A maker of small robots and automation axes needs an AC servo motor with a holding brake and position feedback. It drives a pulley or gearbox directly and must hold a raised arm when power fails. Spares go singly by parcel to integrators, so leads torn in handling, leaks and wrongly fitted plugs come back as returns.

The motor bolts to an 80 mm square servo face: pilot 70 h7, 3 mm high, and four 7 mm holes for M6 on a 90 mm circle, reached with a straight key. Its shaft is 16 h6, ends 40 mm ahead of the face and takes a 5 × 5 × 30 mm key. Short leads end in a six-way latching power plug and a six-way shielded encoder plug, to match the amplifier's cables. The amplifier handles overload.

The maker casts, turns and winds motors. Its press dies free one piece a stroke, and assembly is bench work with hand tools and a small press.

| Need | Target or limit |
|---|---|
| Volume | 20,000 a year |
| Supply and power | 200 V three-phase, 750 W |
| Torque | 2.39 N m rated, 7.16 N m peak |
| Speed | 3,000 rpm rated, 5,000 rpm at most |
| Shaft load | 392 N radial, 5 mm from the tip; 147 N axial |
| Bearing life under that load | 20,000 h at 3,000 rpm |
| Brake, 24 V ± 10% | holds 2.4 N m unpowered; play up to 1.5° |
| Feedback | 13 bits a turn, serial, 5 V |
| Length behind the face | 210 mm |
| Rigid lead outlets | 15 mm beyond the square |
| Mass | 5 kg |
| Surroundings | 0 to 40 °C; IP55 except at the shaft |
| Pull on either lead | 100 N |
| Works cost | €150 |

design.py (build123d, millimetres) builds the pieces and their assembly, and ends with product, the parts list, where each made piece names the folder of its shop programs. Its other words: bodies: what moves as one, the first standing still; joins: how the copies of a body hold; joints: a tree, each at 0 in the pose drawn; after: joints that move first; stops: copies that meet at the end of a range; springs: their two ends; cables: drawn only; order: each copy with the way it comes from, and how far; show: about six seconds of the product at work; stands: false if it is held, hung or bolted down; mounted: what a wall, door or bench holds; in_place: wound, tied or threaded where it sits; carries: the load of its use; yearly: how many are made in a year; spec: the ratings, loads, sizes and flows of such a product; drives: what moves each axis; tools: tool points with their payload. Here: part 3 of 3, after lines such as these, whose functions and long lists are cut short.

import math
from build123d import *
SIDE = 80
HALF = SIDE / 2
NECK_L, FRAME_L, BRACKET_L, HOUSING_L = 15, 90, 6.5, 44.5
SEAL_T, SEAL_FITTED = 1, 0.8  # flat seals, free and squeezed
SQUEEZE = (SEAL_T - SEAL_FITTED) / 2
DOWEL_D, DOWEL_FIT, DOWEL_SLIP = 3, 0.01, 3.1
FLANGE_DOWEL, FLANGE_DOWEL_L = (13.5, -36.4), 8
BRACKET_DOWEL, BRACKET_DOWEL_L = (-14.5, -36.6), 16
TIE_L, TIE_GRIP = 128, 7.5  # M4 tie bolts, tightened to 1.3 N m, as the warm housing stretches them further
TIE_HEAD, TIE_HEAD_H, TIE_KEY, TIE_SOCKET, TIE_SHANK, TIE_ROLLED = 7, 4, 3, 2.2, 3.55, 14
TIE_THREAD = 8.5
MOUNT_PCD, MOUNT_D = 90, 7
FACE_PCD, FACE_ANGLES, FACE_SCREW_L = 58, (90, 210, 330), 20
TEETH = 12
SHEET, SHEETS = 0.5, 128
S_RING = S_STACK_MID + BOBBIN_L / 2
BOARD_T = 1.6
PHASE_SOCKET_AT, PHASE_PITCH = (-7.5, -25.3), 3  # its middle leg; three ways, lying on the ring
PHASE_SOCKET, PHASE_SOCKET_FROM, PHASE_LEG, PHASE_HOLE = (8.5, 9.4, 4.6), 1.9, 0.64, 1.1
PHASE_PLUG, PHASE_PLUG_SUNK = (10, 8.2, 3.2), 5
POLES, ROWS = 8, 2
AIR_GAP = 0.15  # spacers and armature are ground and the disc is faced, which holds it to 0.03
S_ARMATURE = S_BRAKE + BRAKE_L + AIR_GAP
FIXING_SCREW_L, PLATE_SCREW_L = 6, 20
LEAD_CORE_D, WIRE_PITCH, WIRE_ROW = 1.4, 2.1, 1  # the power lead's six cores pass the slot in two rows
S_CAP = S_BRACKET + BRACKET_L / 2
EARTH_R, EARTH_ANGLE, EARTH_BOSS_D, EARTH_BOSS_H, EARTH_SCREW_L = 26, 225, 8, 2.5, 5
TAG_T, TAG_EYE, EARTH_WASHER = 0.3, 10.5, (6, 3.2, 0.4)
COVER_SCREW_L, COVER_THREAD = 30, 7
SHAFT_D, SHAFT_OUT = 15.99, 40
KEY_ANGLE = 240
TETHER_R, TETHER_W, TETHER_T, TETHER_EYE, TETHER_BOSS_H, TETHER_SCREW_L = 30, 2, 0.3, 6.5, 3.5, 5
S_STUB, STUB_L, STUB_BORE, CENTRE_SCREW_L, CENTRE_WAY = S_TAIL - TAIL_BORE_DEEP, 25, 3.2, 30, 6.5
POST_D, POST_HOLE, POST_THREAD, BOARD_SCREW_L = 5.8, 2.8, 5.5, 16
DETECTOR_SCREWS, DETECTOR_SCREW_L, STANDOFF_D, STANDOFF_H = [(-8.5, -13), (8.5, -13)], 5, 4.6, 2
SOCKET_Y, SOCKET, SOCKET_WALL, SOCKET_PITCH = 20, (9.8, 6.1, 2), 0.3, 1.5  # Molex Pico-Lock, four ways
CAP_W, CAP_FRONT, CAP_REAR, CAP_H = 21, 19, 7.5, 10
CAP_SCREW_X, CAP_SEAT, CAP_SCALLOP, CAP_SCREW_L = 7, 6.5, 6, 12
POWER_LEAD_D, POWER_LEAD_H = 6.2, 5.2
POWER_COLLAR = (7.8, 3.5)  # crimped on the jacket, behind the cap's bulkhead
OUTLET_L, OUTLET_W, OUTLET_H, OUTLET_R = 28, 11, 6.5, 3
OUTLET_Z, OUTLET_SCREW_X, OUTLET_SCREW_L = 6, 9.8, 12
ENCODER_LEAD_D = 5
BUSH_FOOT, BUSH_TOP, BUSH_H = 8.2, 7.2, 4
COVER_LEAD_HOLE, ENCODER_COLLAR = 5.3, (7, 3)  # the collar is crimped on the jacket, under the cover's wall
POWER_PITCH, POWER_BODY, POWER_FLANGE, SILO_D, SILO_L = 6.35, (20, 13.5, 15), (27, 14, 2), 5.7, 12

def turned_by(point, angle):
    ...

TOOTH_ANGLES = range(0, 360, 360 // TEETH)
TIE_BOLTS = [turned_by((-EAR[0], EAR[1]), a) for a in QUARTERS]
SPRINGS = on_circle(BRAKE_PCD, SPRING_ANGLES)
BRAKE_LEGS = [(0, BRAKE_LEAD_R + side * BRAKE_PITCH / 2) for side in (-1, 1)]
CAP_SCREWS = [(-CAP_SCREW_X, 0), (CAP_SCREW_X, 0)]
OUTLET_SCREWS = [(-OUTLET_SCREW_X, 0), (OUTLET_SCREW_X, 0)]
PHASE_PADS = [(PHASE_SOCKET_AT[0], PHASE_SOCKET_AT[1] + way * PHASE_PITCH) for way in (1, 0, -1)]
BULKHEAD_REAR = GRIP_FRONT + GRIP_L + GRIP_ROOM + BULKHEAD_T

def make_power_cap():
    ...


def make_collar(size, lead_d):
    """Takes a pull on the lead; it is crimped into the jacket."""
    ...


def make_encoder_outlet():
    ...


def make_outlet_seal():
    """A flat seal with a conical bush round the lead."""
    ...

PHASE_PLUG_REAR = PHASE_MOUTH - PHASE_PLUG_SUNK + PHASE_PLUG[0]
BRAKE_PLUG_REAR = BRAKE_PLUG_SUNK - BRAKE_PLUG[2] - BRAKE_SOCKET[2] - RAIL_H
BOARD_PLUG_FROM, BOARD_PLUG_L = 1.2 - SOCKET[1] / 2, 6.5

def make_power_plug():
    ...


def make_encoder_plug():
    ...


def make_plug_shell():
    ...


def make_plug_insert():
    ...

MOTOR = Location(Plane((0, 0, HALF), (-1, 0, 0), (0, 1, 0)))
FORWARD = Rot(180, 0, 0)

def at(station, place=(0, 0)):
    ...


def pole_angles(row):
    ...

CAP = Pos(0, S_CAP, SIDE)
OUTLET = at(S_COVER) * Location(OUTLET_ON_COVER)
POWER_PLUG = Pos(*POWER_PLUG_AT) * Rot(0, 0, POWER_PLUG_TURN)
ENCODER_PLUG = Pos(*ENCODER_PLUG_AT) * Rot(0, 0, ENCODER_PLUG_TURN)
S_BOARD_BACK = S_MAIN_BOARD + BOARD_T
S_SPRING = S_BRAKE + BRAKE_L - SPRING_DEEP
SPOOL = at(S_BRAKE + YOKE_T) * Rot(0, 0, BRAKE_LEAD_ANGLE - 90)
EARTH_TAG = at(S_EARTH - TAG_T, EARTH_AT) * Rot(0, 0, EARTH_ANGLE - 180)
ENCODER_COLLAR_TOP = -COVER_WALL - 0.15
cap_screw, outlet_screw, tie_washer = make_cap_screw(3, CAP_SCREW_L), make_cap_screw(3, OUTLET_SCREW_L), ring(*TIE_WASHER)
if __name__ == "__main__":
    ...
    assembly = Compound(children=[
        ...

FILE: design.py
        CAP * Pos(0, 0, SEAL_FITTED) * make_power_cap(),  # Power cap-1
        *[CAP * Pos(*p, SEAL_FITTED + CAP_SEAT) * cap_screw for p in CAP_SCREWS],  # Cap screw
        OUTLET * Pos(0, 0, ENCODER_COLLAR_TOP) * FORWARD * make_collar(ENCODER_COLLAR, ENCODER_LEAD_D),  # Encoder collar-1
        OUTLET * Pos(0, 0, -SQUEEZE) * make_outlet_seal(),  # Outlet seal-1
        OUTLET * Pos(0, 0, SEAL_FITTED) * make_encoder_outlet(),  # Encoder outlet-1
        *[OUTLET * Pos(*p, SEAL_FITTED + OUTLET_H) * outlet_screw for p in OUTLET_SCREWS],  # Outlet screw
        POWER_PLUG * make_power_plug(),  # Power plug-1
        ENCODER_PLUG * make_encoder_plug(),  # Encoder plug-1
        ENCODER_PLUG * make_plug_shell(),  # Encoder plug shell-1
        ENCODER_PLUG * make_plug_insert(),  # Encoder plug insert-1
    ])


# ---------------------------------------------------------------- leads

FRONT, REAR, UP, DOWN = (0, -1, 0), (0, 1, 0), (0, 0, 1), (0, 0, -1)


def world(place, point=(0, 0, 0)):
    return tuple(round(v, 3) for v in (place * Pos(*point)).position)


def heading(place, direction):
    return tuple(round(b - a, 4) for a, b in zip(world(place), world(place, direction)))


def wire(diameter, finish, *points):
    """A run through (point, direction) pairs."""
    return {"d": diameter, "finish": finish, "through": [["stator", list(p), list(way)] for p, way in points]}


def lead(diameter, start, points, end):
    """A smooth run through points; it lies along start in its seal, and arrives along end."""
    points = [Vector(p) for p in points]
    between = [((b - a).normalized() + (c - b).normalized()).normalized() for a, b, c in zip(points[1:], points[2:], points[3:])]
    return wire(diameter, "black rubber", *zip(points, [start, start, *between, end]))


def on_motor(station, place, angle):
    """A point of a run, where it heads at an angle across the axis."""
    return world(at(station, place)), heading(MOTOR, turned_by((1, 0, 0), angle))


def round_axis(station, radius, angle, way):
    return on_motor(station, turned_by((radius, 0), angle), angle + way * 90)


SIGNAL_WIRE, SIGNAL_BEND, WIRE_BEND, SLEEVE_D = 0.9, 3, 4.3, 7.4
LEAD_Z = SIDE + POWER_LEAD_H
S_JACKET = S_CAP + BULKHEAD_REAR + POWER_COLLAR[1] + 0.5
POWER_RUN = [(0, S_JACKET, LEAD_Z), (0, S_CAP - CAP_FRONT, LEAD_Z), (2.5, 78.5, 87), (11, 69.5, 91.5), (26, 63, 98), (40, 54, 101), (55.5, 46.5, 99), (70.5, 37, 92), (82.5, 23.5, 79), (90.5, 7.5, 61),
             (92.5, -8, 42), (88.5, -19.5, 29), (78.5, -30, 19)]
SLEEVE_RUN = [POWER_RUN[-1], (64.5, -45.5, 12)]
SLEEVE_IN, SLEEVE_OUT = (-0.62, -0.62, -0.48), (-0.68, -0.7, -0.22)
ENCODER_RUN = [world(OUTLET, (0, 0, ENCODER_COLLAR_TOP - ENCODER_COLLAR[1] - 0.5)), world(OUTLET, (0, 0, BUSH_H)), (0.5, 159.5, 94), (3.5, 148, 101.5), (9.5, 125.5, 104), (17.5, 95.5, 108), (26.5, 68, 110), (38.5, 45.5, 109),
               (54, 30.5, 102), (70.5, 18, 86), (82, 6, 64), (85.5, -6.5, 41), (82, -16.5, 24), (72.5, -25, 12), world(ENCODER_PLUG)]

# The six cores, by their way in the power plug: U, V, W, earth and the brake pair. Both rows count from the same side, so earth lies under U.
CORES = ["red", "white", "blue", "green", "black", "black"]
WAYS = [(1, 1), (0, 1), (-1, 1), (1, -1), (0, -1), (-1, -1)]


def loose_core(k):
    """From the sleeve to its way in the plug."""
    column, row = WAYS[k]
    fan = Vector(heading(POWER_PLUG, (column * WIRE_PITCH, 0, row * WIRE_ROW)))
    return wire(LEAD_CORE_D, f"{CORES[k]} plastic", (Vector(SLEEVE_RUN[-1]) + fan, SLEEVE_OUT), (world(POWER_PLUG, (column * POWER_PITCH, 0, row * POWER_PITCH / 2)), heading(POWER_PLUG, FRONT)))


def inner_core(k, radius, way, *onward):
    """From the jacket's end, down through the grommet in the bracket's slot, and into a circle round the axis."""
    column, row = WAYS[k]
    x, s, z = column * WIRE_PITCH, S_CAP - row * WIRE_ROW, LEAD_Z - row * WIRE_ROW
    across = -x - way * WIRE_BEND
    high = math.sqrt((radius + WIRE_BEND) ** 2 - across**2)
    return wire(LEAD_CORE_D, f"{CORES[k]} plastic", ((x, S_JACKET, z), REAR), ((x, s - WIRE_BEND, z), REAR), ((x, s, z - WIRE_BEND), DOWN), ((x, s, HALF + high), DOWN),
                round_axis(s, radius, math.degrees(math.atan2(high, across)), way), *onward)


def phase_core(k):
    """Half a turn of slack, so that the plug can be reached while the bracket stands off."""
    radius, lying = -PHASE_PADS[k][1], S_RING + BOARD_T + PHASE_SOCKET[2] / 2
    loop = [round_axis(lying, radius + out, angle, -1) for out, angle in ((0, 45), (0, 5), (1, -40))]
    return inner_core(k, radius, -1, *loop, on_motor(lying, (PHASE_SOCKET_AT[0] + PHASE_PLUG_REAR, -radius), 180))


def earth_core():
    radius = EARTH_R + 2.3
    loop = [round_axis(S_CAP + WIRE_ROW, radius, angle, 1) for angle in (135, 165)]
    return inner_core(3, radius, 1, *loop, (world(EARTH_TAG, (0, TAG_EYE + 1.5, TAG_T / 2)), heading(EARTH_TAG, (0, -1, 0))))


def brake_core(k, leg):
    plug = world(SPOOL, (*leg, BRAKE_PLUG_REAR))
    turn = world(SPOOL, (WIRE_BEND, leg[1], BRAKE_PLUG_REAR - WIRE_BEND)), heading(SPOOL, (-1, 0, 0))
    return inner_core(k, leg[1] + 1.5, 1, turn, (plug, REAR))


def signal_core(k, colour):
    """From the jacket's end, over the dust ring and into the main board's plug."""
    x, plug = k - 1.5, world(at(S_BOARD_BACK, (0, SOCKET_Y)), (0, BOARD_PLUG_FROM + BOARD_PLUG_L, SOCKET[2] / 2))
    way, (_, s, z) = x * SOCKET_PITCH, ENCODER_RUN[0]
    return wire(SIGNAL_WIRE, f"{colour} plastic", ((x, s, z), DOWN), ((x, s + SIGNAL_BEND, z - SIGNAL_BEND), REAR), ((way, plug[1] - SIGNAL_BEND, z - SIGNAL_BEND), REAR),
                ((way, plug[1], z - 2 * SIGNAL_BEND), DOWN), ((way, plug[1], plug[2]), DOWN))


def copies(name, count):
    return [f"{name}-{k + 1}" for k in range(count)]


def put(names, way, travel):
    return {"put": names if isinstance(names, list) else [names], "from": list(way), "travel": travel}


def outward(angle):
    return heading(MOTOR, turned_by((1, 0, 0), angle))


def made(folder, material, finish, **more):
    return {"folder": folder, "material": material, "finish": finish, **more}


def bought(name, material, finish, grams, **more):
    return {"bought": name, "material": material, "finish": finish, "grams": grams, **more}


TEETH_STACK, YOKE_STACK = copies("Tooth lamination", SHEETS), copies("Yoke lamination", SHEETS)
MAGNETS, TERMINALS, LINERS = copies("Rotor magnet", POLES * ROWS), copies("Terminal pin", 2 * TEETH), copies("Slot liner", TEETH)
ENCODER_PLUG_NAME = "encoder plug, 6 ways, shielded, Molex 55102-0600"
STUB_BEARING_NAME = "ball bearing MR126ZZ, 6 x 12 x 4"
FIRST_BEARING, SECOND_BEARING = ([f"Encoder bearing inner ring-{k}", f"Encoder bearing outer ring-{k}"] for k in (1, 2))

product = {
    "name": "AC servo motor 750 W with holding brake",
    "yearly": 20000,
    "pieces": {
        "Frame": made("frame", "aluminium 6063-T6", "black paint"),
        "Flange": made("flange", "aluminium A380", "aluminium", inside="black paint",
                       threads=[{"male": False, "d": 4, "pitch": 0.7, "from": [x, y, NECK_L], "to": [x, y, NECK_L - TIE_THREAD]} for x, y in TIE_BOLTS]),
        "Middle bracket": made("middle_bracket", "aluminium A380", "black paint"),
        "Brake housing": made("brake_housing", "aluminium A380", "black paint"),
        "Encoder cover": made("encoder_cover", "aluminium A380", "black paint"),
        "Cover gasket": made("cover_gasket", "rubber NBR", "grey rubber"),
        "Tie bolt": made("tie_bolt", "bolt steel 23MnB4", "zinc steel", threads=[{"male": True, "d": 4, "pitch": 0.7, "from": [0, 0, -TIE_L], "to": [0, 0, TIE_ROLLED - TIE_L]}]),
        "Label": made("label", "PET", "white plastic"),
        "Tooth lamination": made("tooth_lamination", "electrical steel M400-50A", "grey steel"),
        "Yoke lamination": made("yoke_lamination", "electrical steel M400-50A", "grey steel"),
        "Bobbin": made("bobbin", "PBT-GF30 V0", "white plastic"),
        "Connection ring": made("connection_ring", "FR4", "green"),
        "Shaft": made("shaft", "steel C45", "bright steel"),
        "Rotor core": made("rotor_core", "sintered steel", "grey steel"),
        "Bearing retainer": made("bearing_retainer", "steel DC01", "zinc steel"),
        "Brake body": made("brake_body", "sintered steel", "blackened steel"),  # soft-magnetic iron without carbon, MPIF FF-0000
        "Brake spool": made("brake_spool", "PBT-GF30 V0", "white plastic"),
        "Brake spring": made("brake_spring", "spring steel", "bright steel"),
        "Armature": made("armature", "mild steel S235", "blackened steel"),
        "Friction disc": made("friction_disc", "bakelite", "brown plastic"),  # a filled phenolic lining, friction 0.35, bought to 0.30 at least
        "Brake spacer": made("brake_spacer", "sintered steel", "grey steel"),
        "Fixed plate": made("fixed_plate", "steel DC01", "blackened steel"),
        "Brake hub": made("brake_hub", "sintered steel", "grey steel"),
        "Tether": made("tether", "stainless spring steel 301", "stainless steel"),
        "Encoder housing": made("encoder_housing", "aluminium A380", "aluminium"),
        "Stub shaft": made("stub_shaft", "stainless steel 303", "stainless steel"),
        "Dust ring": made("dust_ring", "PBT-GF30 V0", "black plastic"),
        "Detector board": made("detector_board", "FR4", "green"),
        "Main board": made("main_board", "FR4", "green"),
        "Power cap": made("power_cap", "PBT-GF30 V0", "black plastic"),
        "Cap seal": made("cap_seal", "rubber NBR", "black rubber"),
        "Encoder outlet": made("encoder_outlet", "PBT-GF30 V0", "black plastic"),
        "Outlet seal": made("outlet_seal", "rubber NBR", "black rubber"),
        "Stator coil": bought("enamelled copper winding wire 0.75, class F, coil of 37 turns, 0.22 ohm", "copper", "copper", 24),
        "Brake coil": bought("enamelled copper winding wire 0.25, class F, coil of 1520 turns, 75 ohm, 24 V 7.7 W", "copper", "copper", 93),
        "Potting": bought("filled epoxy potting resin, class F", "epoxy", "dark grey plastic", 66),
        "Brake potting": bought("filled epoxy potting resin, class F", "epoxy", "dark grey plastic", 2.5),
        "Slot liner": bought("aramid slot insulation strip 0.25, creased, class H", "aramid paper", "#e8dfc0 plastic", 0.18),
        "Terminal pin": bought("square bobbin terminal pin 0.8 x 0.8 x 8, tinned", "brass C260", "tin", 0.04),

        "Rotor magnet": bought("NdFeB loaf magnet N45SH 11 x 3 x 32, nickel plated", "NdFeB", "nickel", 7.1),
        "Magnet band": bought("glass-fibre banding tape 0.2, resin impregnated", "glass fibre", "#c9b27a plastic", 2.6),
        "Front bearing inner ring": {"bought": "BEARING 6204", "grams": 36},
        "Front bearing outer ring": {"bought": "BEARING 6204", "grams": 72},
        "Rear bearing inner ring": {"bought": "BEARING 6202", "grams": 15},
        "Rear bearing outer ring": {"bought": "BEARING 6202", "grams": 31},
        "Encoder bearing inner ring": bought(STUB_BEARING_NAME, "bearing steel 100Cr6", "bright steel", 0.6),
        "Encoder bearing outer ring": bought(STUB_BEARING_NAME, "bearing steel 100Cr6", "bright steel", 1.1),
        "Circlip": bought("shaft circlip DIN 471 20 x 1.2, groove 19 x 1.3", "spring steel", "blackened spring steel", 1.3, flexible=True),
        "Wave washer": bought("wave spring washer for bearing 6202, 34.6 x 29 x 0.4, 3 high when free, 60 N at 1.7", "spring steel", "bright steel", 0.9, flexible=True),
        "Shim ring": bought("shim washer DIN 988, 15 x 21 x 0.5", "spring steel", "bright steel", 0.7),
        "Gap shim": bought("shim washer 6 x 8, 0.1 to 0.4 thick", "stainless steel 304", "stainless steel", 0.03),
        "Bearing spacer": bought("bearing shim washer 10 x 11.9 x 0.3", "stainless steel 304", "stainless steel", 0.08),
        "Tie washer": bought("copper sealing washer 4 x 7 x 1", "copper", "copper", 0.2),
        "Earth washer": bought("serrated lock washer DIN 6798 A 3.2", "spring steel", "zinc steel", 0.05),
        "Shaft key": bought("parallel key DIN6885 A 5 x 5 x 30, steel C45", "steel C45", "bright steel", 5.6),
        "Core key": bought("parallel key DIN6885 A 3 x 3 x 36, steel C45", "steel C45", "bright steel", 2.5),
        "Hub key": bought("parallel key DIN6885 A 4 x 4 x 8, steel C45", "steel C45", "bright steel", 0.9),
        "Flange dowel": {"bought": f"ISO2338 {DOWEL_D}x{FLANGE_DOWEL_L}"},
        "Bracket dowel": {"bought": f"ISO2338 {DOWEL_D}x{BRACKET_DOWEL_L}"},
        "Flange O-ring": {"bought": "ORING 68x1.5", "material": "rubber NBR"},
        "Bracket O-ring": {"bought": "ORING 69x1.5", "material": "rubber NBR"},
        # Screws are set with thread locker, but for the earth screw, which has its lock washer.
        "Cover screw": {"bought": f"ISO4762 M3x{COVER_SCREW_L}", "finish": "blackened steel"},
        "Retainer screw": {"bought": f"ISO7045 M3x{FACE_SCREW_L}", "finish": "blackened steel"},
        "Plate screw": {"bought": f"ISO4762 M3x{PLATE_SCREW_L}"},
        "Brake screw": {"bought": f"ISO4762 M3x{FIXING_SCREW_L}"},
        "Earth screw": {"bought": f"ISO7045 M3x{EARTH_SCREW_L}"},
        "Encoder screw": {"bought": f"ISO7045 M3x{TETHER_SCREW_L}"},
        "Tether screw": {"bought": f"ISO7045 M3x{TETHER_SCREW_L}"},
        "Centre screw": {"bought": f"ISO4762 M3x{CENTRE_SCREW_L}"},
        "Detector screw": {"bought": f"ISO7045 M2x{DETECTOR_SCREW_L}"},
        "Board screw": {"bought": f"ISO7045 M2.5x{BOARD_SCREW_L}"},
        "Cap screw": {"bought": f"ISO4762 M3x{CAP_SCREW_L}", "finish": "blackened steel"},
        "Outlet screw": {"bought": f"ISO4762 M3x{OUTLET_SCREW_L}", "finish": "blackened steel"},
        "Earth tag": bought("earth lug for M3, flat, tinned", "brass C260", "tin", 0.1),
        "Power collar": bought("crimp collar for 6.2 cable, 7.8 x 3.5", "brass C260", "tin", 0.6),
        "Encoder collar": bought("crimp collar for 5 cable, 7 x 3", "brass C260", "tin", 0.5),
        "Phase socket": bought("right-angle board socket, 3 ways at 3.0, keyed, 600 V 13 A, 125 C", "PBT-GF30", "black plastic", 0.5),
        "Phase plug": bought("crimp plug, 3 ways at 3.0, keyed, latching, 600 V 13 A, 125 C", "PBT-GF30", "black plastic", 0.4),
        "Brake socket": bought("pin socket, 2 ways at 2.0, keyed, 2 A, 125 C", "PBT-GF30", "white plastic", 0.15),
        "Brake plug": bought("crimp plug, 2 ways at 2.0, keyed, 2 A, 125 C", "PBT-GF30", "white plastic", 0.1),
        "Code disc": bought("encoder code disc 36 x 1, chrome on glass, 2048 lines with index and pole tracks", "glass", "clear", 2.4),
        "Slit mask": bought("encoder slit mask, chrome on glass, for 2048 lines", "glass", "clear", 0.06),
        "Photo detector": bought("six-channel encoder photo IC, clear SO-8, 3.3 V, 125 C", "epoxy", "black plastic", 0.08),
        "Emitter": bought("collimated infrared encoder emitter, TO-46 with lens, +-2 degrees, 850 nm, 20 mA, 125 C", "steel DC01", "nickel", 0.3),
        "Pin strip": bought("board stacking pin strip 1x8, 1.27 mm pitch", "brass C260", "black plastic", 0.2),
        "Board socket": bought("board socket Molex Pico-Lock 504050-0491, 4 ways, keyed, 105 C", "PA6", "black plastic", 0.15),
        "Board plug": bought("crimp plug Molex Pico-Lock 504051-0401, 4 ways, keyed, latching, 105 C", "PBT-GF30", "black plastic", 0.1),
        "Power plug": bought("power plug, 6 ways, latching, AMP 350715-1, 600 V 15 A", "PA6", "white plastic", 9),
        "Encoder plug": bought(ENCODER_PLUG_NAME, "PBT-GF30", "#8e9a9b plastic", 7),
        "Encoder plug shell": bought(ENCODER_PLUG_NAME, "steel DC01", "nickel", 0.7),
        "Encoder plug insert": bought(ENCODER_PLUG_NAME, "PBT-GF30", "black plastic", 0.6),
    },
    "bodies": {
        "stator": ["Frame-1"],
        "rotor": ["Shaft-1", "Shaft key-1", *copies("Rotor core", ROWS), *MAGNETS, "Magnet band-1", "Front bearing inner ring-1", "Rear bearing inner ring-1", "Circlip-1", "Brake hub-1",
                  "Core key-1", "Hub key-1", "Shim ring-1", "Friction disc-1", "Stub shaft-1", "Centre screw-1", "Gap shim-1", "Code disc-1", *copies("Encoder bearing inner ring", 2)],
        "armature": ["Armature-1"],
    },
    "joins": [
        *[[a, b, "glue"] for stack in (TEETH_STACK, YOKE_STACK) for a, b in zip(stack, stack[1:])],  # baked bonding varnish
        [TEETH_STACK[0], YOKE_STACK[0], "glue"], [YOKE_STACK[0], "Frame-1", "press"],
        *[[c, b, "tie"] for c, b in zip(copies("Stator coil", TEETH), copies("Bobbin", TEETH))],
        *[join for k, pin in enumerate(TERMINALS) for join in ([pin, f"Bobbin-{k // 2 + 1}", "press"], [pin, f"Stator coil-{k // 2 + 1}", "solder"], [pin, "Connection ring-1", "solder"])],
        ["Phase socket-1", "Connection ring-1", "solder"], ["Phase plug-1", "Phase socket-1", "press"],
        *[["Potting-1", c, "glue"] for c in (*copies("Stator coil", TEETH), *LINERS)],
        ["Potting-1", "Frame-1", "glue"], ["Label-1", "Frame-1", "glue"], ["Flange dowel-1", "Flange-1", "press"], ["Bracket dowel-1", "Middle bracket-1", "press"],
        *[[c, "Shaft-1", "press"] for c in (*copies("Rotor core", ROWS), "Front bearing inner ring-1", "Rear bearing inner ring-1", "Brake hub-1", "Shaft key-1", "Core key-1", "Hub key-1")],
        *[[m, f"Rotor core-{k // POLES + 1}", "glue"] for k, m in enumerate(MAGNETS)],
        *[["Magnet band-1", m, "glue"] for m in MAGNETS],
        ["Brake spool-1", "Brake body-1", "glue"], ["Brake coil-1", "Brake spool-1", "tie"], ["Brake socket-1", "Brake spool-1", "glue"], ["Brake coil-1", "Brake socket-1", "solder"],
        ["Brake potting-1", "Brake coil-1", "glue"], ["Brake potting-1", "Brake body-1", "glue"], ["Brake plug-1", "Brake socket-1", "press"],
        *[[c, "Stub shaft-1", "glue"] for c in copies("Encoder bearing inner ring", 2)],
        *[[c, "Encoder housing-1", "glue"] for c in copies("Encoder bearing outer ring", 2)],
        ["Code disc-1", "Stub shaft-1", "glue"], ["Slit mask-1", "Encoder housing-1", "glue"],
        ["Photo detector-1", "Detector board-1", "solder"], ["Pin strip-1", "Detector board-1", "solder"], ["Pin strip-1", "Main board-1", "solder"],
        ["Emitter-1", "Main board-1", "solder"], ["Board socket-1", "Main board-1", "solder"], ["Board plug-1", "Board socket-1", "press"],
    ],
    "joints": [
        # The brake coil draws the armature through the air gap, and the springs return it.
        {"name": "brake", "type": "slide", "on": "stator", "moves": "armature", "at": world(at(S_ARMATURE)), "axis": FRONT, "range": [0, AIR_GAP]},
        {"name": "shaft", "type": "hinge", "on": "stator", "moves": "rotor", "at": world(at(0)), "axis": FRONT, "after": {"brake": AIR_GAP}},
    ],
    "stops": [{"joint": "brake", "at": 0, "between": ["Armature-1", "Friction disc-1"]}, {"joint": "brake", "at": AIR_GAP, "between": ["Armature-1", "Brake body-1"]}],
    "springs": [{"copy": name, "from": ["stator", world(at(S_SPRING, p))], "to": ["armature", world(at(S_ARMATURE, p))]} for name, p in zip(copies("Brake spring", len(SPRINGS)), SPRINGS)],
    "drives": [
        {"joint": "shaft", "by": ["Stator coil-1", MAGNETS[0]], "rated": 2.39, "peak": 7.16, "speed": 30000, "brake": True},
    ],
    "tools": [{"on": "Shaft-1", "at": world(at(5 - SHAFT_OUT)), "payload_kg": 40}],  # 392 N on the shaft's end
    # Rails, all from the amplifier's cabinet, which holds the fuses and the overload cut-out:
    #   200 V three-phase, 4.4 A rated, 13.4 A peak: power plug ways 1 to 3, 0.5 mm2 ETFE cores, phase plug, connection ring, twelve coils in star
    #   earth: way 4, to the tag on the middle bracket
    #   24 V 0.32 A from the brake relay with its surge suppressor, which a stop opens: ways 5 and 6, brake plug, brake coil
    "cables": [
        lead(POWER_LEAD_D, FRONT, POWER_RUN, SLEEVE_IN),
        wire(SLEEVE_D, "black rubber", *zip(SLEEVE_RUN, (SLEEVE_IN, SLEEVE_OUT))),
        *[loose_core(k) for k in range(len(CORES))],
        *[phase_core(k) for k in range(3)],
        earth_core(), brake_core(4, BRAKE_LEGS[1]), brake_core(5, BRAKE_LEGS[0]),
        lead(ENCODER_LEAD_D, heading(OUTLET, UP), ENCODER_RUN, heading(ENCODER_PLUG, FRONT)),
        *[signal_core(k, colour) for k, colour in enumerate(("red", "black", "blue", "white"))],
    ],
    "order": [
        put("Frame-1", UP, 10),
        {"group": "teeth", "steps": [put(name, REAR, 2) for name in TEETH_STACK]},
        {"group": "yoke", "steps": [put(name, REAR, 2) for name in YOKE_STACK]},
        *[{"group": f"wound bobbin {k + 1}", "steps": [put(f"Bobbin-{k + 1}", UP, 10), put(TERMINALS[2 * k:2 * k + 2], REAR, 10), {"put": [f"Stator coil-{k + 1}"], "in_place": "wound"}]}
          for k in range(TEETH)],
        {"group": "ring", "steps": [put("Connection ring-1", REAR, 10), put("Phase socket-1", REAR, 10)]},
        {"group": "core", "steps": [put("@teeth", REAR, 10), *[put(f"@wound bobbin {k + 1}", outward(a), 20) for k, a in enumerate(TOOTH_ANGLES)],
                                    put("@yoke", FRONT, 75), put(LINERS, FRONT, 75), put("@ring", REAR, 10)]},
        put("@core", REAR, 90),
        {"put": ["Potting-1"], "in_place": "poured"},
        {"group": "flange", "steps": [put("Flange-1", FRONT, 10), put("Flange dowel-1", REAR, 12), put("Flange O-ring-1", REAR, 10)]},
        {"group": "front bearing", "steps": [put(["Front bearing inner ring-1", "Front bearing outer ring-1"], FRONT, 10)]},
        {"group": "rotor", "steps": [
            put("Shaft-1", UP, 10), put("Core key-1", outward(KEY_ANGLE), 10), put("Rotor core-1", REAR, 135), put("Rotor core-2", REAR, 105),
            *[put(name, outward(KEY_ANGLE + angle), 10) for name, angle in zip(MAGNETS, pole_angles(0) + pole_angles(1))],
            {"put": ["Magnet band-1"], "in_place": "wound"},
            put("Hub key-1", outward(KEY_ANGLE), 10), put("Bearing retainer-1", FRONT, 70), put("@front bearing", FRONT, 65), put("Circlip-1", FRONT, 50),
            put("@flange", FRONT, 65), put(copies("Retainer screw", 3), FRONT, 30)]},  # a guide stud in one thread holds the retainer for the first two
        put("@rotor", FRONT, 170),
        {"group": "brake coil", "steps": [put("Brake spool-1", REAR, 10), put("Brake socket-1", FRONT, 10), {"put": ["Brake coil-1"], "in_place": "wound"}]},
        {"group": "brake", "steps": [put("Brake body-1", REAR, 10), put("@brake coil", REAR, 25), {"put": ["Brake potting-1"], "in_place": "poured"}]},
        # The power lead comes with its seal and collar on. Its contacts are passed through the slot, and then clicked into their plugs.
        {"group": "bracket", "steps": [
            put("Middle bracket-1", REAR, 10), put("Bracket dowel-1", REAR, 20), put("Bracket O-ring-1", FRONT, 10), put("Bracket O-ring-2", REAR, 10), put("@brake", REAR, 10),
            put(copies("Brake screw", 3), FRONT, 20), put("Cap seal-1", UP, 10), put("Brake plug-1", FRONT, 15),
            put("Earth tag-1", FRONT, 12), put("Earth washer-1", FRONT, 12), put("Earth screw-1", FRONT, 15)]},
        # The phase plug goes in while the bracket stands off, slot down; half a turn of the bracket then lays the cores round the guard collar.
        {"put": ["Phase plug-1"], "path": [[(PHASE_PLUG_SUNK + 0.3) * v for v in outward(0)], [0, 10, 0]]},
        put("@bracket", REAR, 65),
        # Hub and bearing are pressed on with the shaft standing on its tip. The disc goes on the hub in plain view, before its plate.
        put(copies("Brake spring", 6), REAR, 15), put("Armature-1", REAR, 30), put(copies("Brake spacer", 3), REAR, 12),
        put("Brake hub-1", REAR, 30), put("Friction disc-1", REAR, 25), put("Fixed plate-1", REAR, 25), put(copies("Plate screw", 3), REAR, 25), put("Shim ring-1", REAR, 20),
        put(["Rear bearing inner ring-1", "Rear bearing outer ring-1"], REAR, 20),
        {"group": "housing", "steps": [put("Brake housing-1", REAR, 10), put("Wave washer-1", FRONT, 55)]},
        put("@housing", REAR, 55),
        put(copies("Tie washer", 4), REAR, 30), put(copies("Tie bolt", 4), REAR, 155),
        {"group": "detector", "steps": [put("Detector board-1", REAR, 5), put("Photo detector-1", REAR, 5), put("Pin strip-1", REAR, 5)]},
        # Disc and mask are each set true to the axis under a microscope, to 0.005, before their adhesive is cured by ultraviolet light.
        {"group": "code wheel", "steps": [put("Stub shaft-1", REAR, 5), put("Code disc-1", FRONT, 22), put("Gap shim-1", FRONT, 22)]},
        {"group": "main board", "steps": [put("Main board-1", REAR, 5), put("Board socket-1", REAR, 5)]},
        # The emitter lies in its seat, and is soldered with the pin strip once the main board is screwed down.
        # While the stub's adhesive cures, a weight of 4 N presses the first bearing's inner ring toward the second, through the housing's lip.
        {"group": "encoder", "steps": [
            put("Encoder housing-1", REAR, 5), put(FIRST_BEARING, REAR, 12), put("Bearing spacer-1", REAR, 12), put(SECOND_BEARING, REAR, 12),
            put("Slit mask-1", REAR, 5), put("@detector", FRONT, 25), put(copies("Detector screw", 2), FRONT, 12), put("@code wheel", REAR, 32), put("Dust ring-1", REAR, 16),
            put("Emitter-1", REAR, 10), put("@main board", REAR, 12), put(copies("Board screw", 4), REAR, 25), put("Tether-1", FRONT, 10), put(copies("Tether screw", 2), FRONT, 12)]},
        put("@encoder", REAR, 12),
        put("Centre screw-1", REAR, 35),  # the brake holds the shaft meanwhile
        put(copies("Encoder screw", 2), REAR, 30),  # the disc's angle to the poles is then measured and kept in the board's memory
        put("Board plug-1", UP, 20),
        # The encoder lead slides in through the cover for slack, and is drawn back up to its collar once the cover is on.
        {"group": "cover", "steps": [put("Encoder cover-1", REAR, 10), put("Encoder collar-1", DOWN, 10)]},
        put("Cover gasket-1", REAR, 35), put("@cover", REAR, 35), put(copies("Cover screw", 4), REAR, 40),
        put("Outlet seal-1", UP, 10), put("Encoder outlet-1", UP, 10), put(copies("Outlet screw", 2), heading(OUTLET, UP), 15),
        put("Power collar-1", UP, 10), put("Power cap-1", UP, 15), put(copies("Cap screw", 2), UP, 20),
        # The outer plugs are crimped on last, once the leads have been threaded through their seals.
        put("Power plug-1", UP, 20), put(["Encoder plug-1", "Encoder plug shell-1", "Encoder plug insert-1"], UP, 20),
        put("Shaft key-1", outward(KEY_ANGLE), 10), put("Label-1", UP, 5),
    ],
    "show": [
        {"move": {"brake": AIR_GAP}, "seconds": 0.5},
        {"move": {"shaft": 90}, "seconds": 0.7}, {"move": {"shaft": 180}, "seconds": 0.7},
        {"move": {"shaft": 1080}, "seconds": 2, "steady": True}, {"move": {"shaft": 0}, "seconds": 1.8},
        {"move": {"brake": 0}, "seconds": 0.5},
    ],
    "stands": False,
    "mounted": ["Flange-1"],
    "carries": [{"on": ["Shaft-1"], "newtons": 392}, {"on": ["Shaft-1"], "newtons": 147, "way": REAR}],
    "spec": {
        "grams": 4300, "volts": 200, "watts": 750, "ip": 55,  # IP55 but for the shaft's opening, which has no seal
        "mates": [["Flange-1", f"PCD {MOUNT_PCD}"]],
        "loads": [{"joint": "shaft", "newton_metres": 7.16}],
    },
}
